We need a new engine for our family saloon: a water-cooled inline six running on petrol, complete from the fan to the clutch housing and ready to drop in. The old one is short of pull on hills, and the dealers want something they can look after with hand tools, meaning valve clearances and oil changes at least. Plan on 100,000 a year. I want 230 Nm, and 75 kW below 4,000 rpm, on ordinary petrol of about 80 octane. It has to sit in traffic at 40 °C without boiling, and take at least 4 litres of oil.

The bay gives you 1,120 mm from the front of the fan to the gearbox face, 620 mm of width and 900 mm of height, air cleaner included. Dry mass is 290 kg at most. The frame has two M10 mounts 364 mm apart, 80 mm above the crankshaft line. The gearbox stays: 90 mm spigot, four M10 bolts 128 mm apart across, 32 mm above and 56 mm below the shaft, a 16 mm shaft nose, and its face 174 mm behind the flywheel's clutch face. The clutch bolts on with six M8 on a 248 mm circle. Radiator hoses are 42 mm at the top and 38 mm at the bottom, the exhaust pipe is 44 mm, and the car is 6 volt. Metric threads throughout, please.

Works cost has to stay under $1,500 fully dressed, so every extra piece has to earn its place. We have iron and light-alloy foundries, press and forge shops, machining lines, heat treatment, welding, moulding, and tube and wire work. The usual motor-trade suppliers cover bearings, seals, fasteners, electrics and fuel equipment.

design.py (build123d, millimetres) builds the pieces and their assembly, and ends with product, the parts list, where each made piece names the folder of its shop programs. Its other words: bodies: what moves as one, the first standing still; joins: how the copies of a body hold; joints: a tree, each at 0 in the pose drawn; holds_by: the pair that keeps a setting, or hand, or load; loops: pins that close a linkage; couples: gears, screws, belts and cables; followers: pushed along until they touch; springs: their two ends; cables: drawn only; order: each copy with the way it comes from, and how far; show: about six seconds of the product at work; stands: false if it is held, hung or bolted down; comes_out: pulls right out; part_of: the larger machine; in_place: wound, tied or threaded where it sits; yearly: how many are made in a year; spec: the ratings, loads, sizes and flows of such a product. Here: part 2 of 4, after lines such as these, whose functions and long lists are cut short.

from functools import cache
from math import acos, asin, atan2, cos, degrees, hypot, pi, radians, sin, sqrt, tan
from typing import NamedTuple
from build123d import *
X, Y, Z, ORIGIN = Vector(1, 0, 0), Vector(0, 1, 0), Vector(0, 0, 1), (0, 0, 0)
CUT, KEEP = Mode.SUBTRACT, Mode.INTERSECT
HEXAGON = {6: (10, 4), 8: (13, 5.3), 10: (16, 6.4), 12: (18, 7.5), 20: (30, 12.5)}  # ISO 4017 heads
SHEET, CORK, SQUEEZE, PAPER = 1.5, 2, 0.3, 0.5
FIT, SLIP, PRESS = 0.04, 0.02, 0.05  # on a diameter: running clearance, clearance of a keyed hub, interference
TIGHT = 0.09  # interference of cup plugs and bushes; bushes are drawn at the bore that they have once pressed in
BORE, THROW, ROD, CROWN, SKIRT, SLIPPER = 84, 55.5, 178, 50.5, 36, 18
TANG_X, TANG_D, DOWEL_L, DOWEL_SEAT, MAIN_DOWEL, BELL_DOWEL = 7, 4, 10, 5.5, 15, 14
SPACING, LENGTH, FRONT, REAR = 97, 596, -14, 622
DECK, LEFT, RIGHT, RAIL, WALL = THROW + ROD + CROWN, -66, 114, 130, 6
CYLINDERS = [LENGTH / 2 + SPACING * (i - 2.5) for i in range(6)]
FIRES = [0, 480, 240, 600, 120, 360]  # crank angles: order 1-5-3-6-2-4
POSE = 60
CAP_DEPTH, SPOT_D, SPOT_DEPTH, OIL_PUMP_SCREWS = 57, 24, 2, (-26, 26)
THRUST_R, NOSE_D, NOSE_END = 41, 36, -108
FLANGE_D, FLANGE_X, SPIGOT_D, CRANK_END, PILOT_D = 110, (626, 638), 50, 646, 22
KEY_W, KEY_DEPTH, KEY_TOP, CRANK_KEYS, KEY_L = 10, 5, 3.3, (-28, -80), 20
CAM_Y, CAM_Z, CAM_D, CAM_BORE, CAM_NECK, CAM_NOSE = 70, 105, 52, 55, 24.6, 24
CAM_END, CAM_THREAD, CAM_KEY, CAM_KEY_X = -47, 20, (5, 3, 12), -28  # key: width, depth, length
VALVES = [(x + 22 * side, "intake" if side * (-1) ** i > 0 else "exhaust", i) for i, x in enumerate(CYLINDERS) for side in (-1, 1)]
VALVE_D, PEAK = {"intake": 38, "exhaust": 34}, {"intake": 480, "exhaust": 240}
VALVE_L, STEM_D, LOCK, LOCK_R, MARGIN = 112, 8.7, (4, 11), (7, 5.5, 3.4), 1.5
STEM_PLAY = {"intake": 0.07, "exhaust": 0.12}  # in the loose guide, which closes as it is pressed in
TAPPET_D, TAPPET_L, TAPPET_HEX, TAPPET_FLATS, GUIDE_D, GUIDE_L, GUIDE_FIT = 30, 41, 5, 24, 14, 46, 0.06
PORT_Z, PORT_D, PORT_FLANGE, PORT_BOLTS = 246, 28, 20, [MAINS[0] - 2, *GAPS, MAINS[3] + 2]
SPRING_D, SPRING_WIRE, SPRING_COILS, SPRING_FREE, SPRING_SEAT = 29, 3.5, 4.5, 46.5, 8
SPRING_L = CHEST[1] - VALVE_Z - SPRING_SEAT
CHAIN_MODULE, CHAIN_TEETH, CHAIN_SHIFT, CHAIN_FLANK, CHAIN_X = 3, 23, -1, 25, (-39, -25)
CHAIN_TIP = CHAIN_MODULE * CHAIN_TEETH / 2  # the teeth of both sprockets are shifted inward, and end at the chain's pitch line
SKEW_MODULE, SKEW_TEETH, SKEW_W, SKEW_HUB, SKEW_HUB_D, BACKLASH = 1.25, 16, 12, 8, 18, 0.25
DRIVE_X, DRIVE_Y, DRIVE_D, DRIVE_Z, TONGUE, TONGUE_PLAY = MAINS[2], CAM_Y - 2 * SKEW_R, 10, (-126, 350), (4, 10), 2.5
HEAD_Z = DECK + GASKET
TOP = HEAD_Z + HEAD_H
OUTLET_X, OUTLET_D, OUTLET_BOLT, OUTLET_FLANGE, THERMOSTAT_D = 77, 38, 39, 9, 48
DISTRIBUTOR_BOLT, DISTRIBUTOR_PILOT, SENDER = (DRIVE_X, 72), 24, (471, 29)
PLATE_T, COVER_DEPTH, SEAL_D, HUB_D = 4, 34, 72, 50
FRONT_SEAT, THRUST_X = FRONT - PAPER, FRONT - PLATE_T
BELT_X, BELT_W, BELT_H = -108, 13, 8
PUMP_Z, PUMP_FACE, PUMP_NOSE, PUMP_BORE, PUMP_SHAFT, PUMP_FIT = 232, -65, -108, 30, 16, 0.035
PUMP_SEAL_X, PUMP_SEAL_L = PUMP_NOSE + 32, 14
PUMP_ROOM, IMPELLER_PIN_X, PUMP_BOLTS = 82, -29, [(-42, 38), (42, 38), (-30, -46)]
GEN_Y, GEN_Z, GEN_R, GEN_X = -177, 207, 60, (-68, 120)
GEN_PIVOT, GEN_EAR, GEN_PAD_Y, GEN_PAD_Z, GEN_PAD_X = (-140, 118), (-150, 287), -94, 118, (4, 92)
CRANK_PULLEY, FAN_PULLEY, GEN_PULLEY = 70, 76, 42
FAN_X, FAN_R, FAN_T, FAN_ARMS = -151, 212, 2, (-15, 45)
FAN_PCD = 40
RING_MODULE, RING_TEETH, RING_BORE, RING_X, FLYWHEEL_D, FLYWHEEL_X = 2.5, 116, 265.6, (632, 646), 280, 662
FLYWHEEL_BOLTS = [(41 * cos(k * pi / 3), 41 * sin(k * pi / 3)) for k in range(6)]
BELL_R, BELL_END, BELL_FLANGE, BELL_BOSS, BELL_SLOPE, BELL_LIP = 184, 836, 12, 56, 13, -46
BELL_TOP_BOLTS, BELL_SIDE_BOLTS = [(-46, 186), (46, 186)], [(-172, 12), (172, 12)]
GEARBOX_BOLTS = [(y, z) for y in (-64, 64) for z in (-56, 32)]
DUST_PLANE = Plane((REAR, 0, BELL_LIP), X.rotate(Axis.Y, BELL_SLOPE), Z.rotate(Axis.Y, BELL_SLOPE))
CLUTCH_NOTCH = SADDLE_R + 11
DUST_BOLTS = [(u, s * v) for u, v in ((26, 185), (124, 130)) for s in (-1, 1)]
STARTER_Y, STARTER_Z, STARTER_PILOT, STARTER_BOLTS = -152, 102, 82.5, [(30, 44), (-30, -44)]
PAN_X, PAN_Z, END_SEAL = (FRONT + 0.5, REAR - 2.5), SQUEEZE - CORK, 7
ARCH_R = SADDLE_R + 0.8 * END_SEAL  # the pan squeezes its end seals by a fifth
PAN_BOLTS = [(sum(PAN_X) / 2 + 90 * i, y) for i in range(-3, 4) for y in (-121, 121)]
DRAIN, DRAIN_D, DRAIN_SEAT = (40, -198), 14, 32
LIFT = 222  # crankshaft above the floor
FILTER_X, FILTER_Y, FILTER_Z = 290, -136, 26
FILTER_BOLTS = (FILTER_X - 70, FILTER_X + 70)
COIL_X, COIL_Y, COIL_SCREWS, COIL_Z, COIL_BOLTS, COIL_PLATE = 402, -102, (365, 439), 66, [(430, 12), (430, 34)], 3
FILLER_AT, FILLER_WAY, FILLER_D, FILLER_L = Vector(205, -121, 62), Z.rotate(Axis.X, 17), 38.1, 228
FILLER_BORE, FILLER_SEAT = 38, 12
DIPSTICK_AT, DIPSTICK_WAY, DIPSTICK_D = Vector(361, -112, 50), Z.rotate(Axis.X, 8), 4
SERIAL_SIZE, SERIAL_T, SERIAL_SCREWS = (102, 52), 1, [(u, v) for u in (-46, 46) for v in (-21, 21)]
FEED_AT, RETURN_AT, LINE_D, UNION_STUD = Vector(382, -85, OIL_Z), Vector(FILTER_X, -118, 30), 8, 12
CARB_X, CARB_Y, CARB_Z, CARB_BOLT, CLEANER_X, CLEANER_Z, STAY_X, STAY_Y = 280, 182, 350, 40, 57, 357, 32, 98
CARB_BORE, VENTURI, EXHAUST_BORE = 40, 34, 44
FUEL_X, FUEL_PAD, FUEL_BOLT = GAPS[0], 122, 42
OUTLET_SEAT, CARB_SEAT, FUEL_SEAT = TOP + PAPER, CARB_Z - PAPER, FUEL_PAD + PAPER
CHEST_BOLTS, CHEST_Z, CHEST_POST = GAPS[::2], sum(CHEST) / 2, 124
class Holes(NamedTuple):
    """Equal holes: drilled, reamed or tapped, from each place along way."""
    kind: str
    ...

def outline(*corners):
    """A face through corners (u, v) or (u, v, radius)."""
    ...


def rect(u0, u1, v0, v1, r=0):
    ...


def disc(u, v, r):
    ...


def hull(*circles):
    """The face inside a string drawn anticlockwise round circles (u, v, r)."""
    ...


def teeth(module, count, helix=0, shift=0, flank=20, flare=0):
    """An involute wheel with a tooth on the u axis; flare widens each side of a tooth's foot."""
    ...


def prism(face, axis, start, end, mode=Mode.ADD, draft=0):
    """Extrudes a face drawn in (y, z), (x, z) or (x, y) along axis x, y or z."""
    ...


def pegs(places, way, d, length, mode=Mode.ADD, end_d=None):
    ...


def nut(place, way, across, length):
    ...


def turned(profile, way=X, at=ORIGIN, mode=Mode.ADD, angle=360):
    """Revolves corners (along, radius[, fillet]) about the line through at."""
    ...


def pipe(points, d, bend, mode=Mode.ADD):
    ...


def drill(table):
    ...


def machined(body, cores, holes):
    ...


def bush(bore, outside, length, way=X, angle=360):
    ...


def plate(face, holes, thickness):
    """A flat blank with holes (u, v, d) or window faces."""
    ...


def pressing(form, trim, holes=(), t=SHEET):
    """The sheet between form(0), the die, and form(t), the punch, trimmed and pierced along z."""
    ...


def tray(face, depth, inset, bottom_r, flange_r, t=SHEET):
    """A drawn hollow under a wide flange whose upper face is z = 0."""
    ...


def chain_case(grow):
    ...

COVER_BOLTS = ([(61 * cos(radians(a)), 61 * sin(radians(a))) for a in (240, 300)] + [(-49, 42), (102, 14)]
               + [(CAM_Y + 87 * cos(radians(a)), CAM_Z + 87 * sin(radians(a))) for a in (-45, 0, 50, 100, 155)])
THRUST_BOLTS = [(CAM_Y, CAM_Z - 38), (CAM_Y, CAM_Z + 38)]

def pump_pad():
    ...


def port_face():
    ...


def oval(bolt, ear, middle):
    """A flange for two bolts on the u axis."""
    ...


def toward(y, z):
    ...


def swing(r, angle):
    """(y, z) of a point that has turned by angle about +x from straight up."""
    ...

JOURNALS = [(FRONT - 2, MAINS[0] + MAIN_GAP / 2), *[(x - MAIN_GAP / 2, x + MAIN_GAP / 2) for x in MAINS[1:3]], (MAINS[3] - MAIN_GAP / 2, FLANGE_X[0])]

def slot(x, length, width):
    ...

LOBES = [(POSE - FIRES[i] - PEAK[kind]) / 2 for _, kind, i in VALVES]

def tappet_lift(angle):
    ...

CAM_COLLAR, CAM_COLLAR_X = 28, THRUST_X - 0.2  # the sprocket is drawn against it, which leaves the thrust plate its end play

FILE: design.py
# Valves and tappets
def valve_profile(kind):
    r, s, seat = VALVE_D[kind] / 2, (STEM_D - STEM_PLAY[kind]) / 2, VALVE_L - MARGIN
    groove = [(LOCK[0], s), (LOCK[0], LOCK_R[2]), (LOCK[1], LOCK_R[2]), (LOCK[1], s)]
    return [(0, 0), (0, s), *groove, (seat - 7, s, 8), (seat - 2.5, r - 2.5), (seat, r), (VALVE_L, r), (VALVE_L, 0)]


def revolved(profile, way=X):
    with BuildPart() as part:
        turned(profile, way)
    return part.part


def make_valve(kind):
    return revolved(valve_profile(kind), Z)

GUIDE_R = (GUIDE_D + GUIDE_FIT) / 2
GUIDE = [(0, STEM_D / 2), (0, GUIDE_R - 1), (2, GUIDE_R), (GUIDE_L - 6, GUIDE_R), (GUIDE_L, GUIDE_R - 1.2), (GUIDE_L, STEM_D / 2)]


def make_valve_guide():
    return revolved(GUIDE, Z)


RETAINER = [(LOCK[0], LOCK_R[0]), (LOCK[0], 15), (SPRING_SEAT, 15), (SPRING_SEAT, 10.5), (LOCK[1], 10.5), (LOCK[1], LOCK_R[1])]


def make_retainer():
    return revolved(RETAINER, Z)


def make_valve_lock():
    with BuildPart() as lock:
        turned([(LOCK[0], LOCK_R[2]), (LOCK[0], LOCK_R[0]), (LOCK[1], LOCK_R[1]), (LOCK[1], LOCK_R[2])], Z)
        split(bisect_by=Plane.YZ.offset(0.3))
    return lock.part


def make_valve_spring(lift=0):
    return bush(SPRING_D - 2 * SPRING_WIRE, SPRING_D, SPRING_L - lift, Z)


TAPPET_HOLES = [Holes("tap", 8, 22, -Z, [(0, 0, TAPPET_L)])]


def tappet_profile(grow=0):
    r, top, corners = (TAPPET_D - FIT) / 2 + grow, TAPPET_L - TAPPET_HEX, TAPPET_FLATS / sqrt(3)
    return [(-grow, 0), (-grow, r - 0.3 - 2 * grow), (0.3 + grow, r), (top - 1 - grow, r), (top, r - 1 - grow), (top, corners), (TAPPET_L, corners), (TAPPET_L, 0)]


def make_tappet():
    """A spanner holds it by its hexagon while the clearance is set."""
    with BuildPart() as tappet:
        turned([*tappet_profile()[:5], (TAPPET_L - TAPPET_HEX, 0)], Z)
        nut((0, 0, TAPPET_L - TAPPET_HEX), Z, TAPPET_FLATS, TAPPET_HEX)
        drill(TAPPET_HOLES)
    return tappet.part


# Timing drive
def keyed_bore(d, key_w, key_top):
    pegs([(-200, 0, 0)], X, d, 400, CUT)
    prism(rect(0, d / 2 + key_top, -key_w / 2, key_w / 2), "x", -200, 200, CUT)


SLINGER_X = JOURNALS[0][0] - SHEET
SPROCKETS = {"crank": (CHAIN_TEETH, NOSE_D, 50, SLINGER_X, KEY_W, KEY_TOP), "cam": (2 * CHAIN_TEETH, CAM_NOSE, 40, CAM_COLLAR_X, CAM_KEY[0], 2.3)}


def make_sprocket(which):
    count, bore, hub, back, *key = SPROCKETS[which]
    with BuildPart() as sprocket:
        prism(teeth(CHAIN_MODULE, count, shift=CHAIN_SHIFT, flank=CHAIN_FLANK, flare=0.5), "x", *CHAIN_X)
        if which == "crank":
            fillet(sprocket.edges().filter_by(Axis.X).sort_by(lambda e: e.center().length)[:2 * count], 2)  # the roots of its teeth
        prism(disc(0, 0, hub / 2), "x", CHAIN_X[1], back)
        keyed_bore(bore, *key)
    return sprocket.part


def make_chain():
    """A silent chain, drawn as the band of its link backs."""
    loop = lambda grow: hull((0, 0, CHAIN_TIP + grow), (CAM_Y, CAM_Z, 2 * CHAIN_TIP + grow))
    with BuildPart() as chain:
        prism(loop(5), "x", *CHAIN_X)
        prism(loop(0.05), "x", *CHAIN_X, CUT)
    return chain.part


def thrust_plate_blank():
    return hull((0, -38, 11), (2, 0, 31), (0, 38, 11), (-2, 0, 31)), [(0, 0, CAM_COLLAR + 1), *[(y - CAM_Y, z - CAM_Z, 9) for y, z in THRUST_BOLTS]]


def slinger_blank():
    return disc(0, 0, 39), [(0, 0, NOSE_D + 0.2)]


def front_plate_form(inset):
    """A tray whose rim stiffens the two mounting ears."""
    corners = [(-206, 98, 12), (-206, 66, 12), (-142, 34, 30), (-142, -24, 40), (-70, -120, 60), (70, -120, 60), (142, -24, 40), (206, 66, 20), (206, 230, 20), (-60, 230, 20), (-92, 98, 12)]
    face = outline(*corners)
    with BuildPart() as form:
        prism(Face(face.outer_wire().offset_2d(-inset)) if inset else face, "z", inset - PLATE_T, 40)
        fillet(form.edges().group_by(Axis.Z)[0], 8 - inset)
    return form.part


CASE_BOLTS, CASE_WINDOWS = [(y, z, 9) for y, z in COVER_BOLTS], [(0, 0, 94), (CAM_Y, CAM_Z, 100)]
FRONT_PLATE_HOLES = [*CASE_WINDOWS, *CASE_BOLTS, (-182, 80, 11), (182, 80, 11)]
FRONT_PLATE_TRIM = [(-220, -130), (220, -130), (220, 104), (176, 104), (160, 160, 40), (112, 204, 50), (51, 204, 50), (-12, 169, 40), (-50, 89), (-128, 89), (-128, 104), (-220, 104)]


def make_front_plate():
    with BuildPart() as part:
        add(pressing(front_plate_form, outline(*FRONT_PLATE_TRIM), FRONT_PLATE_HOLES, PLATE_T))
        prism(outline((-130, -10), (-130, 10), (30, 14), (66, 30), (210, 30), (210, -10)), "x", -230, 230, KEEP)
    return part.part


def cover_form(inset):
    with BuildPart() as form:
        tray(chain_case(1.5 - inset), COVER_DEPTH, inset, 6, 1.5)
        r, floor = SEAL_D / 2 + SHEET - inset, inset - COVER_DEPTH
        turned([(floor + 1, 0), (floor + 1, r + 4), (floor, r + 4), (floor, r, 1.5 + inset), (floor - 14, r, 3 - inset), (floor - 14, 0)], Z)
    return form.part

COVER_HOLES = [(0, 0, HUB_D + 6), *CASE_BOLTS]


def make_chain_cover():
    return pressing(cover_form, chain_case(20), COVER_HOLES)


def make_lip_seal(d, outside, w, angle=360):
    """A DIN 3760 type A seal with its garter spring; the open side faces +z."""
    r, h = d / 2, (outside - d) / 2
    ring = [(0.93, 0), (1, 0.1), (1, 0.9), (0.93, 1), (0.76, 1), (0.72, 0.95), (0.72, 0.28)]
    lip = [(0.3, 0.28), (0.25, 0.42), (0.3, 0.56), (0.3, 0.76), (0.36, 0.8), (0.36, 0.88), (0.3, 0.95), (0.23, 0.95), (0, 0.72), (0.205, 0.28), (0.22, 0)]
    with BuildPart() as seal:
        with BuildSketch(Plane.XZ):
            add([outline(*[(r + a * h, b * w) for a, b in ring], *[(r + a * w, b * w) for a, b in lip]), disc(r + 0.34 * w, 0.66 * w, 0.07 * w)])
        revolve(axis=Axis.Z, revolution_arc=angle)
    return seal.part


def vee(r):
    """A groove for a section A belt, 40 degrees."""
    narrow = BELT_W / 2 - 11 * tan(radians(20))
    return [(BELT_X - BELT_W / 2, r), (BELT_X - narrow, r - 11), (BELT_X + narrow, r - 11), (BELT_X + BELT_W / 2, r)]


DAMPER_X, DAMPER_R, DAMPER_SEAT, DAMPER_RUBBER = (-97, -83), 94, 62, 3
DAMPER_HUB = [(NOSE_END - 2, 0), (NOSE_END - 2, 46), (BELT_X - 10, 50), (BELT_X - 10, CRANK_PULLEY), *vee(CRANK_PULLEY), (DAMPER_X[0] - 1, CRANK_PULLEY),
              (DAMPER_X[0] - 1, DAMPER_SEAT), (DAMPER_X[1], DAMPER_SEAT), (DAMPER_X[1], HUB_D / 2), (CHAIN_X[0] - 3, HUB_D / 2), (CHAIN_X[0], HUB_D / 2 - 1), (CHAIN_X[0], 0)]

def make_damper_hub():
    with BuildPart() as hub:
        turned(DAMPER_HUB)
        keyed_bore(NOSE_D, KEY_W, KEY_TOP)
    return hub.part


def make_damper_rubber():
    return bush(2 * (DAMPER_SEAT - SQUEEZE), 2 * (DAMPER_SEAT + DAMPER_RUBBER), DAMPER_X[1] - DAMPER_X[0])


def make_damper_ring():
    return bush(2 * (DAMPER_SEAT + DAMPER_RUBBER - SQUEEZE), 2 * DAMPER_R, DAMPER_X[1] - DAMPER_X[0])


RING_SEAT = RING_BORE + 0.1
FLYWHEEL = [(FLANGE_X[1], SPIGOT_D / 2), (FLANGE_X[1], 112), (RING_X[0], 118), (RING_X[0], RING_SEAT / 2), (RING_X[1], RING_SEAT / 2), (RING_X[1], FLYWHEEL_D / 2),
            (FLYWHEEL_X, FLYWHEEL_D / 2), (FLYWHEEL_X, 62), (FLANGE_X[1] + 13, 58), (FLANGE_X[1] + 13, SPIGOT_D / 2)]
FLYWHEEL_HOLES = [Holes("drill", 10.5, 14, X, [(FLANGE_X[1], y, z) for y, z in FLYWHEEL_BOLTS]),
                  Holes("tap", 8, 12, -X, [(FLYWHEEL_X, *swing(124, 60 * k)) for k in range(6)])]  # for the car's clutch


def make_flywheel():
    return machined(revolved(FLYWHEEL), [], FLYWHEEL_HOLES)


def make_ring_gear():
    with BuildPart() as ring:
        prism(teeth(RING_MODULE, RING_TEETH), "x", *RING_X)
        prism(disc(0, 0, RING_BORE / 2), "x", *RING_X, CUT)
    return ring.part


# Pans and covers
PAN_REAR = 598


def pan_form(inset):
    side = outline((6, 60), (6, -102, 36), (342, -102, 36), (357, -196, 36), (PAN_REAR, -224.8, 36), (PAN_REAR, 60))  # the floor falls to the drain plug
    with BuildPart() as form:
        prism(Face(side.outer_wire().offset_2d(-inset)) if inset else side, "y", inset - 108, 108 - inset)
        fillet([e for f in form.faces().filter_by(Plane.XZ) for e in f.edges() if e.center().Z < 50], 32 - inset)
        with BuildPart() as seat:  # a flat for the drain plug
            prism(hull((*DRAIN, DRAIN_SEAT / 2 - inset), (DRAIN[0], DRAIN[1] + 30, DRAIN_SEAT / 2 - inset)), "x", PAN_REAR - 40, PAN_REAR - inset)
            fillet(seat.faces().sort_by(Axis.X)[-1].edges(), 3 - inset)
        prism(rect(-120, 720, -240, 240), "z", inset - SHEET, 70)
        fillet(form.faces().filter_by(Plane.XY).sort_by(Axis.Z)[-2].inner_wires()[0].edges(), 3 + inset)
        pegs([(-120, 0, -PAN_Z)], X, 2 * (ARCH_R + SHEET - inset), 840)
        prism(rect(-121, 721, -241, 241), "z", 70, 90, CUT)
    return form.part


PAN_HOLES = [(x, y, 9) for x, y in PAN_BOLTS]


def make_oil_pan():
    with BuildPart() as pan:
        add(pressing(pan_form, rect(*PAN_X, -RAIL - 1, RAIL + 1, 10), PAN_HOLES))
        pegs([(PAN_REAR - 5, *DRAIN)], X, DRAIN_D + 1, 10, CUT)
    return pan.part


def pan_gasket_blank():
    (a, b), inner = PAN_X, ARCH_R
    return outline((a, inner), (a + 20, inner), (a + 20, 110, 20), (b - 20, 110, 20), (b - 20, inner), (b, inner), (b, RAIL, 10), (a, RAIL, 10)), [h for h in PAN_HOLES if h[1] > 0]


def chest_cover_form(inset):
    with BuildPart() as form:
        tray(rect(-LENGTH / 2 + 14 + inset, LENGTH / 2 - 14 - inset, -28 + inset, 28 - inset, 12 - inset), 10, inset, 4.5, 3)
    return form.part


CHEST_RIM, CHEST_HOLES = (-LENGTH / 2 + 4, LENGTH / 2 - 4, -38, 38, 12), [(x - LENGTH / 2, 0, 9) for x in CHEST_BOLTS]


def make_tappet_cover():
    return pressing(chest_cover_form, rect(*CHEST_RIM), CHEST_HOLES)


def chest_gasket_blank():
    return rect(*CHEST_RIM), [rect(-LENGTH / 2 + 11, LENGTH / 2 - 11, -31, 31, 8)]


def bell(inset, end):
    turned([(REAR - inset, 0), (REAR - inset, 174 - inset), (700, 174 - inset, 50 - inset), (760, 86 - inset, 24 + inset), (end, 74 - inset), (end, 0)])


def bell_plan(inset, end):
    side = [(REAR - max(inset, 0), 178 - inset), (696 - inset / 2, 178 - inset, 50 - inset), (754 - inset / 2, 104 - inset, 30 + inset), (end, 94 - inset)]
    return outline(*side, *[(x, -y, *r) for x, y, *r in side[::-1]])


@cache
def housing_body():
    with BuildPart() as housing:
        bell(0, BELL_END)
        prism(bell_plan(0, BELL_END), "z", -100, 50)
        prism(bell_plan(-5, BELL_END), "z", 50, 60)
        prism(disc(0, 0, BELL_R), "x", REAR, REAR + 8)
        turned([(REAR, 0), (REAR, 65), (REAR + 8, 65), (REAR + 8, 60), (REAR + 62, 58, 24), (REAR + 84, 14, 10), (REAR + 84, 0)], at=(0, STARTER_Y, STARTER_Z))
        for y, z in BELL_TOP_BOLTS:
            prism(hull((y, z, 12), (y * 0.8, z * 0.8, 14)), "x", REAR, REAR + BELL_BOSS)
        for y, z in BELL_SIDE_BOLTS:
            turned([(REAR, 0), (REAR, 13), (REAR + BELL_BOSS, 13, 10), (REAR + BELL_BOSS, 0)], at=(0, y, z))
        for y in (-36, 36):
            prism(outline((730, 60), (730, 104), (796, 102, 6), (BELL_END - 1, 66), (BELL_END - 1, 60)), "y", y - 4, y + 4)
        prism(rect(786, BELL_END, -38, -4, 3), "y", -104, 104)
        prism(hull((754, 18, 13), (754, 38, 13)), "y", -90, -126)
        prism(hull((754, 18, 7), (754, 38, 7)), "y", -120, -127, CUT)
        prism(hull((762, -26, 22), (752, -26, 22)), "y", -90, -124)
        pegs([(768, -124, -26)], -Y, 20, 16, end_d=17)
        pegs([(782, -114, -22)], X, 13, 18)
        extrude(DUST_PLANE.location * dust_lip(), 12)
        prism(outline((REAR - 1, -200), (REAR - 1, DUST_PLANE.from_local_coords((-1, 0)).Z), tuple(DUST_PLANE.from_local_coords((160, 0)))[::2], (800, -82), (BELL_END + 1, -95), (BELL_END + 1, -200)), "y", -230, 230, CUT)
        split(bisect_by=Plane.YZ.offset(REAR))
    return housing.part


def dust_lip():
    side = [(0, 195), (80, 195, 50), (152, 106, 12)]
    return outline(*side, *[(u, -v, *r) for u, v, *r in side[::-1]])


@cache
def housing_cores():
    with BuildPart() as room:
        bell(7, BELL_END - 14)
        prism(bell_plan(7, BELL_END - 14), "z", -100, 46)
        prism(rect(757, BELL_END, -110, -72), "y", -BELL_R, BELL_R, CUT)
        turned([(REAR - 7, 0), (REAR - 7, 50), (REAR + 56, 50, 20), (REAR + 74, 10), (REAR + 74, 0)], at=(0, STARTER_Y, STARTER_Z))
        for y, z in BELL_SIDE_BOLTS:
            pegs([(REAR - 8, y, z)], X, 26, BELL_BOSS, CUT)
        pegs([(BELL_END - 20, 0, 0)], X, 84, 28)
    return [room.part]


HOUSING_HOLES = [
    Holes("ream", 90, 16, -X, [(BELL_END, 0, 0)]),  # the gearbox's spigot and four bolts
    Holes("tap", 10, 17, -X, [(BELL_END, y, z) for y, z in GEARBOX_BOLTS]),
    Holes("drill", 11, BELL_BOSS + 1, X, [(REAR, y, z) for y, z in BELL_TOP_BOLTS]),
    *[Holes(kind, d, depth, X, [(REAR, y, z) for y, z in BELL_SIDE_BOLTS]) for kind, d, depth in (("tap", 8, 21), ("ream", BELL_DOWEL, DOWEL_SEAT))],
    Holes("tap", 6, 14, DUST_PLANE.z_dir, [DUST_PLANE.from_local_coords(p) for p in DUST_BOLTS]),
]


def make_clutch_housing():
    return machined(housing_body(), housing_cores(), HOUSING_HOLES)


def clutch_pan_form(inset):
    with BuildPart() as form:
        turned([(612 + inset, 0), (612 + inset, 158 - inset, 14 - inset), (690 - inset * 0.6, 158 - inset, 44 - inset), (722 - inset, 60), (722 - inset, 0)])
        split(bisect_by=DUST_PLANE, keep=Keep.BOTTOM)
        flange = [tuple(DUST_PLANE.from_local_coords((u, 0, inset - SHEET)))[::2] for u in (-90, 230)]
        prism(outline(*flange, *[(x, 20) for x, _ in flange[::-1]]), "y", -280, 280)
    return form.part


def make_clutch_pan():
    lip = [(REAR + 1, 194), (698, 194, 50), (769, 106, 12)]
    with BuildPart() as pan:
        add(pressing(clutch_pan_form, outline((610, 140), (REAR + 1, 158), *lip, *[(x, -y, *r) for x, y, *r in lip[::-1]], (REAR + 1, -158), (610, -140))))
        pegs([(600, 0, 0)], X, 2 * CLUTCH_NOTCH, 22, CUT)
        pegs([DUST_PLANE.from_local_coords((u, v, 2)) for u, v in DUST_BOLTS], -DUST_PLANE.z_dir, 6.6, 6, CUT)
    return pan.part


def filler_cap_form(inset):
    """Upside down: the rim lies on z = 0."""
    r = 32 - inset
    return revolved([(20, 0), (20, 70), (inset - 1, 70), (inset - 1, r, 2 + inset), (inset - 42, r, 7 - inset), (inset - 46, 0)], Z)


def make_filler_cap():
    return pressing(filler_cap_form, disc(0, 0, 37), t=1)


def make_filler_tube():
    r, seat = FILLER_D / 2, (FILLER_BORE + PRESS) / 2
    return revolved([(0, r - SHEET), (0, seat), (FILLER_SEAT, seat), (FILLER_SEAT, r), (FILLER_L, r), (FILLER_L, r - SHEET)], Z)


def make_breather_pad():
    """Oiled foam that fills the cap and grips the tube."""
    grip = FILLER_D / 2 - 0.5
    return revolved([(0, grip), (0, 31), (30, 31), (30, 0), (22, 0), (22, grip)], Z)


def make_cup_plug(d):
    r = (d + TIGHT) / 2
    return revolved([(0, r), (8, r, 2.5), (8, 0), (6.5, 0), (6.5, r - 1.5, 1), (0, r - 1.5)], Z)


# Cooling
PUMP_INLET = [(-56, 10, 0), (-56, 62, 0), (-76, 88, -22), (-76, 96, -78)]  # for a 38 hose


def pump_body():
    with BuildPart() as pump:
        prism(pump_pad(), "x", FRONT_SEAT, FRONT - 12)
        turned([(FRONT_SEAT, 0), (FRONT_SEAT, 47), (-42, 46, 8), (-46, 34, 4), (-76, 33, 8), (-80, 22, 3), (PUMP_NOSE, 21), (PUMP_NOSE, 0)])
        for y, z in PUMP_BOLTS:
            prism(hull((y, z, 9), (y * 0.45, z * 0.45, 7)), "x", FRONT_SEAT, PUMP_FACE)
        pipe(PUMP_INLET, 38, 24)
    return pump.part


def pump_cores():
    with BuildPart() as water:
        turned([(FRONT + 8, 0), (FRONT + 8, PUMP_ROOM / 2), (-36, PUMP_ROOM / 2, 4), (-39, 24), (-68, 24, 4), (-68, 0)])
        pipe([*PUMP_INLET[:-1], Vector(PUMP_INLET[-1]) + toward(8, -56) * 8], 29, 24)
    return [water.part]


PUMP_HOLES = [Holes("ream", PUMP_BORE, 42, X, [(PUMP_NOSE, 0, 0)]), Holes("drill", 9, FRONT - PUMP_FACE + 1, -X, [(FRONT_SEAT, y, z) for y, z in PUMP_BOLTS]),
              Holes("drill", 4, 15, Z.rotate(Axis.Y, 25), [(PUMP_SEAL_X - 6.5, 0, -24)])]  # weep hole between seal and bearing


def make_water_pump():
    return machined(pump_body(), pump_cores(), PUMP_HOLES)


def make_pump_seal():
    """The fixed half of a face seal: cup, sprung bellows and carbon ring."""
    r, bore = (PUMP_BORE + PRESS) / 2, PUMP_SHAFT / 2 + 0.5
    return revolved([(0, bore), (0, r), (8, r), (8, 13), (12, 13), (12, 11), (PUMP_SEAL_L, 11), (PUMP_SEAL_L, bore)])


def impeller_body():
    with BuildPart() as impeller:
        prism(disc(0, 0, 30), "x", -17, -22, draft=2)
        prism(disc(0, 0, 13), "x", -22, -36, draft=2)
        for k in range(6):
            prism(Rot(0, 0, 60 * k) * rect(8, 36, -2.5, 2.5, 1), "x", -17, -33, draft=1.5)
    return impeller.part


IMPELLER_HOLES = [Holes("ream", PUMP_SHAFT, 21, -X, [(-17, 0, 0)]), Holes("drill", 3, 28, Z, [(IMPELLER_PIN_X, 0, -14)])]


def make_impeller():
    return machined(impeller_body(), [], IMPELLER_HOLES)


def make_pump_shaft():
    """The spindle of the bought bearing, cross-drilled for the impeller's pin."""
    with BuildPart() as shaft:
        pegs([(FAN_X - 2 * FAN_T, 0, 0)], X, PUMP_SHAFT + PUMP_FIT, 138)
        drill(IMPELLER_HOLES[1:])
    return shaft.part


FAN_HUB = [(FAN_X, 0), (FAN_X, 28), (BELT_X - 10, 28), (BELT_X - 10, FAN_PULLEY), *vee(FAN_PULLEY), (BELT_X + 10, FAN_PULLEY), (BELT_X + 10, 58), (BELT_X - 3, 54), (BELT_X - 3, 0)]
FAN_BOLTS = [swing(FAN_PCD / 2, a + half) for a in FAN_ARMS for half in (0, 180)]
FAN_HUB_HOLES = [Holes("ream", PUMP_SHAFT, BELT_X - FAN_X, X, [(FAN_X, 0, 0)]), Holes("tap", 8, 15, X, [(FAN_X, u, v) for u, v in FAN_BOLTS])]


def make_fan_pulley():
    return machined(revolved(FAN_HUB), [], FAN_HUB_HOLES)


def fan_form(inset):
    """All that lies above one face of an arm: flat in the middle, then twisted, cambered and ribbed."""
    def section(u):
        grown = min(max((abs(u) - 56) / 50, 0), 1)
        twist, rib = grown * grown * (3 - 2 * grown), 3 * max(0, 1 - ((abs(u) - 100) / 55) ** 2)
        height = lambda v: twist * (0.45 * v * (1 if u < 0 else -1) - v * v / 500 + rib * (v == 0)) + inset * hypot(1, 0.45 * twist)
        points = [Vector(u, v, height(v)) for v in (-60, -40, -20, -12, -7, 0, 7, 12, 20, 40, 60)]
        return Wire([Edge.make_spline(points, parameters=[p.Y for p in points]), *Wire.make_polygon([points[-1], (u, 60, 50), (u, -60, 50), points[0]], close=False).edges()])
    with BuildPart() as form:
        prism(rect(-56, 56, -60, 60), "z", inset, 50)
        for s in (-1, 1):
            add(Solid.make_loft([section(s * u) for u in (56, 58, 66, 76, 86, 96, 106, 120, 140, 160, 180, 200, 225)]))
    return form.part


def fan_outline():
    side = [(58, 28, 30), (100, 44, 40), (FAN_R, 44, 42)]
    half = [*side, *[(u, -v, r) for u, v, r in side[::-1]]]
    return outline(*half, *[(-u, -v, r) for u, v, r in half])


FAN_HOLES = [(0, 0, PUMP_SHAFT + 0.5), *[(*swing(FAN_PCD / 2, 30 + 60 * k), 8.4) for k in range(6)]]


def make_fan_arm():
    return pressing(fan_form, fan_outline(), FAN_HOLES, FAN_T)


def make_belt():
    wheels = [(0, 0, CRANK_PULLEY), (0, PUMP_Z, FAN_PULLEY), (GEN_Y, GEN_Z, GEN_PULLEY)]
    narrow = BELT_W / 2 - BELT_H * tan(radians(20))
    with BuildPart() as belt:
        path = Plane.YZ.offset(BELT_X).location * hull(*wheels).outer_wire()
        start, way = path @ 0, path % 0
        inward = X.cross(way)
        corners = [start + X * u + inward * v for u, v in ((-BELT_W / 2, 0), (BELT_W / 2, 0), (narrow, BELT_H), (-narrow, BELT_H))]
        sweep(Face(Wire.make_polygon(corners)), path)
    return belt.part


OUTLET_PATH = [(0, 0, 40), (0, 0, 98), (-40, 0, 128)]
OUTLET_WAY = (Vector(OUTLET_PATH[2]) - Vector(OUTLET_PATH[1])).normalized()


def outlet_body():
    with BuildPart() as outlet:
        prism(oval(OUTLET_BOLT, 10, 29), "z", 0, OUTLET_FLANGE)
        turned([(2, 0), (2, 28), (22, 28), (24, 26), (52, 26), (53, 27.5), (57, 27.5), (62, 20), (62, 0)], Z)
        pipe(OUTLET_PATH, 42, 50)
        turned([(-7, 0), (-7, 20), (-4, 23.5, 1.5), (0, 22), (0, 0)], OUTLET_WAY, OUTLET_PATH[2])  # bead for the radiator hose
    return outlet.part


def outlet_cores():
    with BuildPart() as water:
        turned([(-8, 0), (-8, 21), (48, 21), (56, 15), (56, 0)], Z)
        pipe([*OUTLET_PATH[:2], Vector(OUTLET_PATH[2]) + OUTLET_WAY * 8], 33, 50)
    return [water.part]


OUTLET_HOLES = [Holes("drill", THERMOSTAT_D, 1.5, Z, [ORIGIN]), Holes("drill", 9, OUTLET_FLANGE + 1, Z, [(s * OUTLET_BOLT, 0, 0) for s in (-1, 1)])]


def make_water_outlet():
    return machined(outlet_body(), outlet_cores(), OUTLET_HOLES)


def make_thermostat():
    r = THERMOSTAT_D / 2 - 0.1
    with BuildPart() as thermostat:
        turned([(-22, 0), (-22, 13), (-4, 13), (0, 18), (0, r), (1.5, r), (1.5, 16), (10, 6), (10, 0)], Z)
        pegs([(0, 17, -5)], Z, 3, 10, CUT)
    return thermostat.part


# Manifolds, on the far side
MANIFOLD_Y, MANIFOLD_FLANGE, LOG_Z, TAKE_OFF = RIGHT + SHEET, 12, 300, (LENGTH / 2, 172, 104)
PORTS = {kind: [x for x, k, _ in VALVES if k == kind] for kind in VALVE_D}
# Each screw stands between the ports that it clamps, on their centre line
FLANGES = {kind: {b: [x for x in xs if abs(x - b) < SPACING / 3] for b in PORT_BOLTS if any(abs(x - b) < SPACING / 3 for x in xs)} for kind, xs in PORTS.items()}


def runners(kind, wall, past):
    """The pipes of a manifold: outside with wall = 0, inside with the wall's thickness."""
    xs, y0, (mid, y, low) = PORTS[kind], MANIFOLD_Y + 2 - past, TAKE_OFF
    if kind == "intake":
        turned([(xs[0] - 24 + wall, 0), (xs[0] - 24 + wall, 23 - wall, 10 - wall), (xs[-1] + 24 - wall, 23 - wall, 10 - wall), (xs[-1] + 24 - wall, 0)], at=(0, CARB_Y, LOG_Z))
        for x in xs:
            pipe([(x, y0, PORT_Z), (x, CARB_Y, PORT_Z), (x, CARB_Y, LOG_Z)], PORT_D + 10 - 2 * wall, 32)
        pegs([(CARB_X, CARB_Y, CARB_SEAT + past)], -Z, CARB_BORE + 10 - 2 * wall, CARB_SEAT - LOG_Z + 5 - wall + past)
        return
    log = lambda x: (x, y, 160 + abs(x - mid) / 7)
    pipe([log(xs[0] - 24 + wall), log(mid), log(xs[-1] + 24 - wall)], 48 - 2 * wall, 200)
    for x in xs:
        pipe([(x, y0, PORT_Z), (x, y, PORT_Z), log(x)], PORT_D + 10 - 2 * wall, 32)
    pegs([(mid, y, low - past)], Z, EXHAUST_BORE + 10 - 2 * wall, 165 - wall - low + past)


def manifold_body(kind):
    with BuildPart() as manifold:
        runners(kind, 0, 0)
        for bolt, xs in FLANGES[kind].items():
            ends = [(x, PORT_Z, PORT_FLANGE) for x in xs] + [(bolt, PORT_Z, 10)]
            prism(hull(*ends[:2]), "y", MANIFOLD_Y, MANIFOLD_Y + MANIFOLD_FLANGE)
        x, y, z = (CARB_X, CARB_Y, CARB_SEAT - 14) if kind == "intake" else TAKE_OFF
        prism(Pos(x, y) * oval(CARB_BOLT, 11, 28), "z", z, z + 14)
    return manifold.part


def manifold_cores(kind):
    with BuildPart() as gas:
        runners(kind, 5, 10)
    return [gas.part]

def manifold_holes(kind):
    """The exhaust manifold's screw holes are wider and lie inward, so that it can grow when hot."""
    (x, y, z), way, d = ((CARB_X, CARB_Y, CARB_SEAT), -Z, 9) if kind == "intake" else (TAKE_OFF, Z, 10)
    places = [(b + (d - 9) / 2 * (1 if b < LENGTH / 2 else -1), MANIFOLD_Y, PORT_Z) for b in FLANGES[kind]]
    return [Holes("drill", d, MANIFOLD_FLANGE + 1, Y, places), Holes("tap", 8, 17, way, [(x + s * CARB_BOLT, y, z) for s in (-1, 1)])]


def make_manifold(kind):
    return machined(manifold_body(kind), manifold_cores(kind), manifold_holes(kind))


def manifold_gasket_blank():
    return port_face(), [*[(x, PORT_Z, PORT_D) for x, _, _ in VALVES], *[(x, PORT_Z, 9) for x in PORT_BOLTS]]


# Paper gaskets: outline and holes
PAPERS = {
    "Front plate gasket": (chain_case(20), CASE_WINDOWS + CASE_BOLTS),
    "Chain cover gasket": (chain_case(20), [chain_case(1.5), *CASE_BOLTS]),
    "Water pump gasket": (pump_pad(), [(0, 0, PUMP_ROOM), *[(y, z, 9) for y, z in PUMP_BOLTS]]),
    **{name: (oval(bolt, 10, middle), [(0, 0, bore), (-bolt, 0, 9), (bolt, 0, 9)])
       for name, bolt, middle, bore in (("Outlet gasket", OUTLET_BOLT, 29, OUTLET_D), ("Carburettor gasket", CARB_BOLT, 27, CARB_BORE), ("Fuel pump gasket", FUEL_BOLT, 16, 20))},
}


def make_paper(name):
    return plate(*PAPERS[name], PAPER)

# Brackets and lines
def bent_strip(corners, width, t):
    """A strip whose underside runs through corners (x, z), bent square with an inside radius of t."""
    ways = [(Vector(b) - Vector(a)).normalized() for a, b in zip(corners, corners[1:])]
    ups = [Vector(-w.Y, w.X) * t for w in ways]
    lefts = [a.cross(b).Z > 0 for a, b in zip(ways, ways[1:])]
    under = [corners[0], *[(*c, t * (1 + left)) for c, left in zip(corners[1:], lefts)], corners[-1]]
    shifted = lambda c, by: tuple(Vector(c) + by)[:2]
    over = [shifted(corners[0], ups[0]), *[(*shifted(c, a + b), t * (2 - left)) for c, a, b, left in zip(corners[1:], ups, ups[1:], lefts)], shifted(corners[-1], ups[-1])]
    prism(outline(*under, *over[::-1]), "y", -width / 2, width / 2)


GEN_BRACKET_T, GEN_BRACKET_W, GEN_REACH = 6, 32, GEN_PAD_Y - GEN_PIVOT[0]
GEN_BRACKET = [(GEN_X[0], GEN_REACH + 14), (GEN_X[0], 0), (GEN_X[1], 0), (GEN_X[1], GEN_REACH + 14)]
STAY_T, STAY_W = 4, 22
STAY = [(-12, 0), (22, 0), (22, CLEANER_Z - TOP - STAY_T), (CARB_Y - STAY_Y + 12, CLEANER_Z - TOP - STAY_T)]
LINK_T, LINK_TRAVEL, LINK_SPAN = 3, 24, Vector(GEN_EAR) - Vector(PUMP_BOLTS[0][0], PUMP_Z + PUMP_BOLTS[0][1])


def make_generator_bracket():
    with BuildPart() as bracket:
        bent_strip(GEN_BRACKET, GEN_BRACKET_W, GEN_BRACKET_T)
        pegs([(x, 0, 0) for x in GEN_PAD_X], Z, 9, GEN_BRACKET_T, CUT)
        pegs([(GEN_X[0], 0, GEN_REACH)], X, 9, GEN_X[1] - GEN_X[0], CUT)
    return bracket.part


def make_cleaner_stay():
    with BuildPart() as stay:
        bent_strip(STAY, STAY_W, STAY_T)
        pegs([(0, 0, 0), (CARB_Y - STAY_Y, 0, 0)], Z, 9, 40, CUT)
    return stay.part


def link_blank():
    """The generator swings in to let the belt on, and out to tighten it."""
    reach = LINK_SPAN.length
    return hull((0, 0, 10), (reach + LINK_TRAVEL, 0, 10)), [(0, 0, 9), slot(reach, 2 * LINK_TRAVEL + 9, 9)]


def coil_plate_blank():
    face = outline((378, 2, 4), (446, 2, 4), (449, 82, 4), (355, 82, 4), (355, 52, 4), (378, 52, 4))
    return face, [*[(x, z, 9) for x, z in COIL_BOLTS], *[(x, COIL_Z, 6.6) for x in COIL_SCREWS]]


def serial_plate_blank():
    w, h = SERIAL_SIZE
    return rect(-w / 2, w / 2, -h / 2, h / 2, 2), [(u, v, 3.2) for u, v in SERIAL_SCREWS]


FILTER_INLET, FILTER_OUTLET, LINE_BEND = Vector(FILTER_X + 13, FILTER_Y - 7, 390), 206, 14
FEED_LINE = [FILTER_INLET + Y * 6, FILTER_INLET - Y * 28, FILTER_INLET + (48, -28, 0), FILTER_INLET + (48, -28, -180), FEED_AT - Y * 42, FEED_AT - Y * 8]
RETURN_L = FILTER_OUTLET - RETURN_AT.Z
DIPSTICK_DOWN, DIPSTICK_UP, DIPSTICK_EYE, DIPSTICK_CURL = 196, 156, 12, 300
DIPSTICK_MARKS = (10, 30)  # cross holes above the tip, at 3.7 and 4.7 litres


def make_feed_line():
    with BuildPart() as line:
        pipe(FEED_LINE, LINE_D, LINE_BEND)
        pipe(FEED_LINE, LINE_D - 2, LINE_BEND, CUT)
    return line.part


def make_dipstick():
    with BuildPart() as stick:
        with BuildLine(Plane.XZ):
            Line((0, -DIPSTICK_DOWN), (0, DIPSTICK_UP))
            JernArc((0, DIPSTICK_UP), (0, 1), DIPSTICK_EYE, -DIPSTICK_CURL)
        with BuildSketch(Plane.XY.offset(-DIPSTICK_DOWN)):
            Circle(DIPSTICK_D / 2)
        sweep()
        pegs([(-DIPSTICK_D, 0, z - DIPSTICK_DOWN) for z in DIPSTICK_MARKS], X, 1.5, 2 * DIPSTICK_D, CUT)
    return stick.part


def make_generator():
    (a, b), pivot, ear = GEN_X, (GEN_PIVOT[0] - GEN_Y, GEN_PIVOT[1] - GEN_Z), (GEN_EAR[0] - GEN_Y, GEN_EAR[1] - GEN_Z)
    with BuildPart() as unit:
        turned([(a - 8, 0), (a - 8, 62), (a, 62), (a, GEN_R), (86, GEN_R), (86, 61), (b, 61), (b, 62), (b + 7, 61, 3), (b + 9, 25), (152, 25, 2), (152, 0)])
        turned([(96, 58), (96, 63), (114, 63), (114, 58)], angle=185)
        for (y, z), x, thick in ((pivot, a - 8, 8), (pivot, b, 7), (ear, a - 8, 8)):
            prism(hull((0, 0, 36), (y, z, 11)), "x", x, x + thick)
            pegs([(x, y, z)], X, 9, thick, CUT)
        for x in (64, 78):
            pegs([(x, 0, GEN_R - 1)], Z, 5, 15)
            nut((x, 0, GEN_R - 1), Z, 9, 8)
        pegs([(b + 6, *swing(48, t)) for t in (30, 115, 210)], X, 11, 6, end_d=8)
        pole_screw(13, GEN_R, toward(-1, 0))
        pegs([(a - 8, 0, 0)], X, 17, 30, CUT)
    return unit.part


def pole_screw(x, r, way):
    pegs([X * x + way * (r - 2)], way, 17, 2.8)
    extrude(Plane(X * x + way * (r - 0.5), X, way).location * Rot(0, 0, 60) * rect(-9, 9, -1, 1), 2, mode=CUT)


def make_generator_pulley():
    with BuildPart() as rotor:
        turned([(BELT_X - 6, 0), (BELT_X - 6, 16), (BELT_X - 10, 20), (BELT_X - 10, GEN_PULLEY), *vee(GEN_PULLEY), (BELT_X + 10, GEN_PULLEY), (BELT_X + 10, 22), (-94, 22), (-94, 66),
                (-92, 66), (-92, 14), (GEN_X[0] - 8.1, 14), (GEN_X[0] - 8.1, 8.48), (GEN_X[0] + 21.9, 8.48), (GEN_X[0] + 21.9, 0)])
        nut((BELT_X - 6, 0, 0), -X, 22, 5)
        for k in range(12):
            prism(Rot(0, 0, 30 * k) * rect(40, 65, -1, 1), "x", -92, -79)
    return rotor.part


def make_starter():
    """With its reduction pinion at rest, just ahead of the ring gear."""
    flange, pilot, inward = REAR - BELL_FLANGE, STARTER_PILOT / 2 - FIT, -toward(STARTER_Y, STARTER_Z)
    pinion = inward * (hypot(STARTER_Y, STARTER_Z) - RING_MODULE * (RING_TEETH + 11) / 2)
    with BuildPart() as unit:
        turned([(372, 0), (372, 12, 4), (392, 13), (393, 57, 2), (403, 57), (403, 58.6), (439, 58.6), (439, 58), (546, 58), (546, 58.6), (553, 58.6), (563, 41, 8), (flange, 40), (flange, pilot), (flange + 6, pilot), (flange + 6, 0)])
        prism(hull((*STARTER_BOLTS[0], 11), (-1, 1, 46), (*STARTER_BOLTS[1], 11), (1, -1, 46)), "x", flange - 10, flange)
        pegs([(flange - 10, y, z) for y, z in STARTER_BOLTS], X, 11, 10, CUT)
        prism(Pos(pinion.Y, pinion.Z) * teeth(RING_MODULE, 11), "x", flange + 6, RING_X[0] - 2)
        pegs([pinion + X * flange], X, 12, 34)
        nut((442, 0, 56), Z, 15, 13)
        pegs([(442, 0, 56)], Z, 8, 21)
        prism(rect(412, 432, -38, -28, 2), "y", -46, -62)
        pegs([(422, -57, -46)], Z, 5, 26)
        pegs([(394, *swing(46, t)) for t in (20, 140, 260)], -X, 11, 5, end_d=8)
        for way in (toward(-5, 2), toward(-2, -5)):
            pole_screw(487, 58, way)
    return unit.part


TOWERS = [(0, 0), *[swing(27, 90 + fire / 2) for fire in FIRES]]  # the coil's, then each cylinder's, as the rotor comes to them
TOWER_H, CAPSULE, SPARK_SWING = 194, (22, -44, 116), 10


def make_distributor():
    """Turns on its pilot to set the spark, as far as the slot in its arm lets it."""
    arm, pilot = DISTRIBUTOR_BOLT[1] - DRIVE_Y, (DISTRIBUTOR_PILOT - FIT) / 2
    with BuildPart() as unit:
        turned([(-10, 0), (-10, pilot), (0, pilot), (0, 17), (56, 17), (56, 23), (66, 23), (84, 36, 6), (128, 36), (128, 40), (134, 40), (134, 38.5), (158, 38, 7), (159, 0)], Z)
        prism(hull((0, 0, 17.5), (*swing(arm, -SPARK_SWING), 9), (*swing(arm, SPARK_SWING), 9)), "z", 0, 6)
        prism(hull(*[(*swing(arm, s * (SPARK_SWING - 1)), 4.5) for s in (-1, 1)]), "z", 0, 6, CUT)
        for x, y in TOWERS:
            turned([(156, 0), (156, 7), (170, 7), (170, 9.5), (174, 9.5), (175, 8), (186, 9, 2), (TOWER_H, 5), (TOWER_H, 0)], Z, (x, y, 0))
        turned([(-24, 0), (-24, 9), (-4, 12), (0, 30), (4, 30), (4, 33), (8, 33), (8, 29), (14, 24, 6), (16, 7), (22, 7), (22, 0)], -Y, CAPSULE)
        nut(Vector(CAPSULE) - Y * 18, -Y, 14, 9)
        pegs([(-30, 0, 118)], -X, 8, 16)
        prism(rect(-42, 42, -4, 4), "z", 108, 142)
        pegs([(0, 0, -10)], Z, 18, 50, CUT)
        pegs([(0, 0, 40)], -Z, 22, 4.2, CUT)
    return unit.part


def make_coupling(length):
    """The slotted end of a unit's spindle, which takes a tongue of the drive shaft; a collar keeps it in its unit."""
    with BuildPart() as spindle:
        pegs([ORIGIN], Z, 18 - FIT, length)
        pegs([Z * length], -Z, 22 - FIT, 4)
        prism(rect(-TONGUE[0] / 2 - 0.05, TONGUE[0] / 2 + 0.05, -10, 10), "z", 0, TONGUE[1], CUT)
    return spindle.part


OIL_PUMP_EAR = CAP_DEPTH + 8


def make_oil_pump():
    """A gear pump with relief valve and strainer, whose flange is screwed under the third main cap and whose outlet plugs into it."""
    top = DRIVE_Z[0]
    with BuildPart() as unit:
        prism(rect(-43, 35, -OIL_PUMP_EAR, -CAP_DEPTH), "x", -12, 12)
        prism(rect(-16, 16, top, -OIL_PUMP_EAR), "x", -12, 12)
        pegs([(0, -DRIVE_Y, -10)], -Z, 11 - FIT, -10 - top)
        prism(hull((0, -26, 22), (0, DRIVE_Y, 24)), "z", top - 32, top)
        pipe([(0, 10, top - 20), (0, 10, top - 52), (70, 10, top - 52)], 18, 14)
        turned([(-12, 0), (-12, 40), (0, 42), (12, 12), (12, 0)], Z, (90, 10, top - 54))
        pegs([(0, y, -CAP_DEPTH) for y in OIL_PUMP_SCREWS], -Z, 9, OIL_PUMP_EAR - CAP_DEPTH, CUT)
        pegs([(0, -DRIVE_Y, 0)], -Z, 7, 142, CUT)
        pegs([(0, DRIVE_Y, top)], -Z, 18, 20, CUT)
        pegs([(0, DRIVE_Y, top - 20)], Z, 22, 4.2, CUT)
    return unit.part


def make_coil():
    """With its strap; z = 0 at the head's underside."""
    back = LEFT - COIL_PLATE - COIL_Y
    with BuildPart() as unit:
        turned([(8, 0), (8, 28, 3), (44, 28), (44, 30), (47, 30), (47, 29), (77, 29), (77, 30), (80, 30), (80, 28), (116, 28), (116, 29), (124, 29, 2), (128, 18), (138, 11), (148, 11), (148, 7), (166, 5), (166, 0)], Z)
        prism(rect(-22, 22, 14, back), "z", 47, 77)
        prism(rect(COIL_SCREWS[0] - COIL_X - 9, COIL_SCREWS[1] - COIL_X + 9, COIL_Z - 10, COIL_Z + 10, 8), "y", back - 2, back)
        pegs([(x - COIL_X, back, COIL_Z) for x in COIL_SCREWS], -Y, 6.6, 2, CUT)
        for x in (-17, 17):
            nut((x, 0, 124), Z, 9, 10)
            pegs([(x, 0, 124)], Z, 5, 16)
    return unit.part


def make_oil_filter():
    """A by-pass filter with its band and foot; z = 0 at the crankshaft."""
    back, z, inlet = LEFT - FILTER_Y, HEAD_Z + FILTER_Z, FILTER_INLET - Vector(FILTER_X, FILTER_Y)
    with BuildPart() as unit:
        turned([(222, 0), (222, 14), (246, 54, 10), (z - 16, 54), (z - 16, 56), (z + 16, 56), (z + 16, 54), (334, 54), (334, 63, 2), (341, 63, 2), (341, 55), (360, 55, 8), (375, 22), (380, 20, 2), (380, 0)], Z)
        nut((0, 0, 380), Z, 19, 19)
        prism(rect(0, inlet.X + 7, -7, 7), "z", inlet.Z - 7, inlet.Z + 7)
        nut((0, 0, FILTER_OUTLET), Z, 14, 17)
        prism(rect(-36, 36, 38, back), "z", z - 16, z + 16)
        prism(rect(-80, 80, z - 19, z + 19, 3), "y", back - 3, back)
        for x in (-7, 4):
            prism(rect(x, x + 3, -68, -54), "z", z - 12, z + 12)
        pegs([(-16, -62, z)], X, 6, 32)
        nut((-7, -62, z), -X, 10, 5)
        pegs([(x - FILTER_X, back, z) for x in FILTER_BOLTS], -Y, 9, 3, CUT)
        turned([(232, 0), (232, 12), (250, 48), (356, 48), (370, 10), (inlet.Z + 3, 4), (inlet.Z + 3, 0)], Z, mode=CUT)
        pegs([(0, 0, FILTER_OUTLET)], Z, LINE_D - 2, 30, CUT)
        pegs([(0, 0, FILTER_OUTLET)], Z, LINE_D, 8, CUT)
        pegs([inlet], Y, LINE_D, 6, CUT)
        pegs([inlet], Y, LINE_D - 2, 10, CUT)
        pegs([inlet + Y * 7], -X, 5, inlet.X, CUT)
    return unit.part


def make_union(elbow):
    """M10 stud along -z; the socket for the tube lies along z, or along y on the elbow."""
    reach = RETURN_AT.Y - FILTER_Y
    with BuildPart() as union:
        pegs([ORIGIN], -Z, 10, UNION_STUD)
        nut(ORIGIN, Z, 14, reach + 7 if elbow else 16)
        if elbow:
            pegs([(0, 0, reach)], Y, 12, 16)
            pegs([(0, 0, reach)], Y, LINE_D - 3, 8, CUT)
        pegs([(0, 8, reach) if elbow else (0, 0, 8)], Y if elbow else Z, LINE_D, 8, CUT)
        pegs([(0, 0, -UNION_STUD)], Z, LINE_D - 2, UNION_STUD + reach + 3, CUT)
    return union.part


AIR_HORN_D, AIR_HORN_Z = 58, 146


def make_carburettor():
    with BuildPart() as unit:
        prism(oval(CARB_BOLT, 10, 27), "z", 0, 8)
        turned([(8, 0), (8, 24), (40, 24), (40, 31), (47, 31), (47, 26), (92, 27), (92, 33), (99, 33), (104, AIR_HORN_D / 2), (AIR_HORN_Z, AIR_HORN_D / 2), (AIR_HORN_Z, 0)], Z)
        prism(outline((-66, 92), (-60, 38, 8), (-20, 38), (-20, 92)), "y", -27, 27)
        prism(rect(-69, -18, -30, 30, 6), "z", 92, 100)
        prism(rect(-64, -40, -18, 10, 5), "z", 100, 122)
        nut((-64, 0, 108), -X, 14, 12)
        turned([(24, 0), (24, 14), (38, 14), (38, 26), (46, 26), (46, 22), (52, 21, 3), (52, 0)], -Y, (0, 0, 120))
        pegs([(x, -20, 24) for x in (-10, 10)], -Y, 9, 16)
        pegs([(-26, 0, 24)], X, 9, 58)
        prism(hull((0, 24, 8), (-16, 58, 4)), "x", 28, 30)
        prism(rect(-16, 16, 56, 84, 3), "y", -20, -33)
        pegs([(18, -24, 50)], Z, 11, 42)
        pegs([(s * CARB_BOLT, 0, 0) for s in (-1, 1)], Z, 9, 8, CUT)
        turned([(0, 0), (0, CARB_BORE / 2), (50, CARB_BORE / 2), (70, VENTURI / 2), (100, 25), (AIR_HORN_Z, 25), (AIR_HORN_Z, 0)], Z, mode=CUT)
    return unit.part


def make_air_cleaner():
    """An oil-bath cleaner with silencer drum and elbow."""
    x, z = CARB_X - CLEANER_X, CARB_Z + AIR_HORN_Z - CLEANER_Z
    elbow = [(110, 0, 190), (x, 0, 190), (x, 0, z - 2)]
    with BuildPart() as unit:
        turned([(0, 0), (0, 70, 14), (26, 77), (31, 99), (35, 104, 2), (39, 101), (76, 102), (76, 98), (70, 98), (70, 88), (98, 90), (100, 95), (104, 95), (106, 126, 6), (126, 129),
                (128, 136, 2), (133, 132), (213, 132, 5), (226, 60, 200), (226, 0)], Z)
        pipe(elbow, 70, 44)
        pegs([(178, 0, 190)], X, 72, 4)
        pegs([(x, 0, z - 10)], Z, 74, 14)
        nut((-52, -118, 186), Vector(-52, -118, 0), 13, 8)
        turned([(20, 0), (20, 66), (40, 84), (108, 84), (112, 122), (209, 126), (222, 0)], Z, mode=CUT)
        pipe(elbow, 52, 44, CUT)
        pegs([(x, 0, z - 10)], Z, AIR_HORN_D, 10, CUT)
        for a in (-50, -25, 0, 25, 50):
            pegs([(0, 0, 86)], Y.rotate(Axis.Z, a), 20, 95, CUT)
        pegs([(STAY_X - CLEANER_X, 0, 0)], Z, 8, 14, CUT)
    return unit.part


def make_fuel_pump():
    """Worked by a plunger from the camshaft's eccentric."""
    with BuildPart() as unit:
        prism(oval(FUEL_BOLT, 10, 16), "y", 0, 8)
        pegs([ORIGIN], Y, 22, 40)
        turned([(-100, 0), (-100, 6), (-82, 24), (-62, 24), (-62, 32), (-54, 32), (-50, 25), (12, 25), (14, 32), (22, 32), (24, 26), (42, 26, 5), (42, 0)], Z, (0, 46, 0))
        nut((-20, 46, -70), -X, 13, 14)
        pegs([(s * FUEL_BOLT, 0, 0) for s in (-1, 1)], Y, 9, 8, CUT)
        pegs([ORIGIN], Y, 12, 34, CUT)
    return unit.part


PLUG_H = 76


def make_spark_plug():
    with BuildPart() as plug:
        turned([(-11, 0), (-11, 7), (0, 7), (0, 10), (20, 10), (24, 6.5), (52, 5.5), (54, 4.5), (PLUG_H, 4), (PLUG_H, 0)], Z)
        nut((0, 0, 8), Z, 20.8, 10)
    return plug.part


def make_bolt(d, length, across=None, high=None):
    with BuildPart() as bolt:
        nut(ORIGIN, Z, across or HEXAGON[d][0], high or HEXAGON[d][1])
        pegs([ORIGIN], -Z, d, length)
    return bolt.part


def make_screw(d, length, head, high, crown):
    return revolved([(-length, 0), (-length, d / 2), (0, d / 2), (0, head / 2), (high, head / 2, crown), (high, 0)], Z)


def make_nut(d, across, high):
    with BuildPart() as part:
        nut(ORIGIN, Z, across, high)
        pegs([ORIGIN], Z, d, high, CUT)
    return part.part


def make_lock_nut():
    with BuildPart() as part:
        add(make_nut(8, 13, 6.8))
        add(Pos(0, 0, 6.8) * bush(8, 12, 2.4, Z))
    return part.part


def make_cam_nut():
    return plate(disc(0, 0, 18), [(0, 0, CAM_THREAD), *[Rot(0, 0, 90 * k) * rect(15.5, 19, -3, 3) for k in range(4)]], CHAIN_X[0] - CAM_END)


def make_key(width, high, length):
    return plate(slot(0, length, width), [], high)


# Places, in the frame of the floor
def world(*point):
    return Vector(*point) + Z * LIFT


def at(*point, way=Z, across=None):
    """A place whose z axis points along way, and x axis across."""
    return Plane(origin=world(*point or ORIGIN), x_dir=across or (Y if abs(way.X) > 0.9 else X), z_dir=way).location


def on(plane):
    return Pos(0, 0, LIFT) * plane.location


CRANK, CAM = at() * Rot(POSE - 90, 0, 0), at(0, CAM_Y, CAM_Z)
DRIVE = at(DRIVE_X, DRIVE_Y, CAM_Z) * Rot(0, 0, 180 / SKEW_TEETH)
PUMP, GENERATOR = at(0, 0, PUMP_Z), at(0, GEN_Y, GEN_Z)
OVER, BACK = Rot(180, 0, 0), Rot(0, 0, 180)
BIG_ENDS = [swing(THROW, POSE - fire) for fire in FIRES]
RODS = [at(x, y, z) * Rot(degrees(asin(y / ROD)), 0, 0) for x, (y, z) in zip(CYLINDERS, BIG_ENDS)]
PISTONS = [at(x, 0, z + sqrt(ROD**2 - y * y)) for x, (y, z) in zip(CYLINDERS, BIG_ENDS)]
TAPPET_LIFTS = [tappet_lift(a) for a in LOBES]
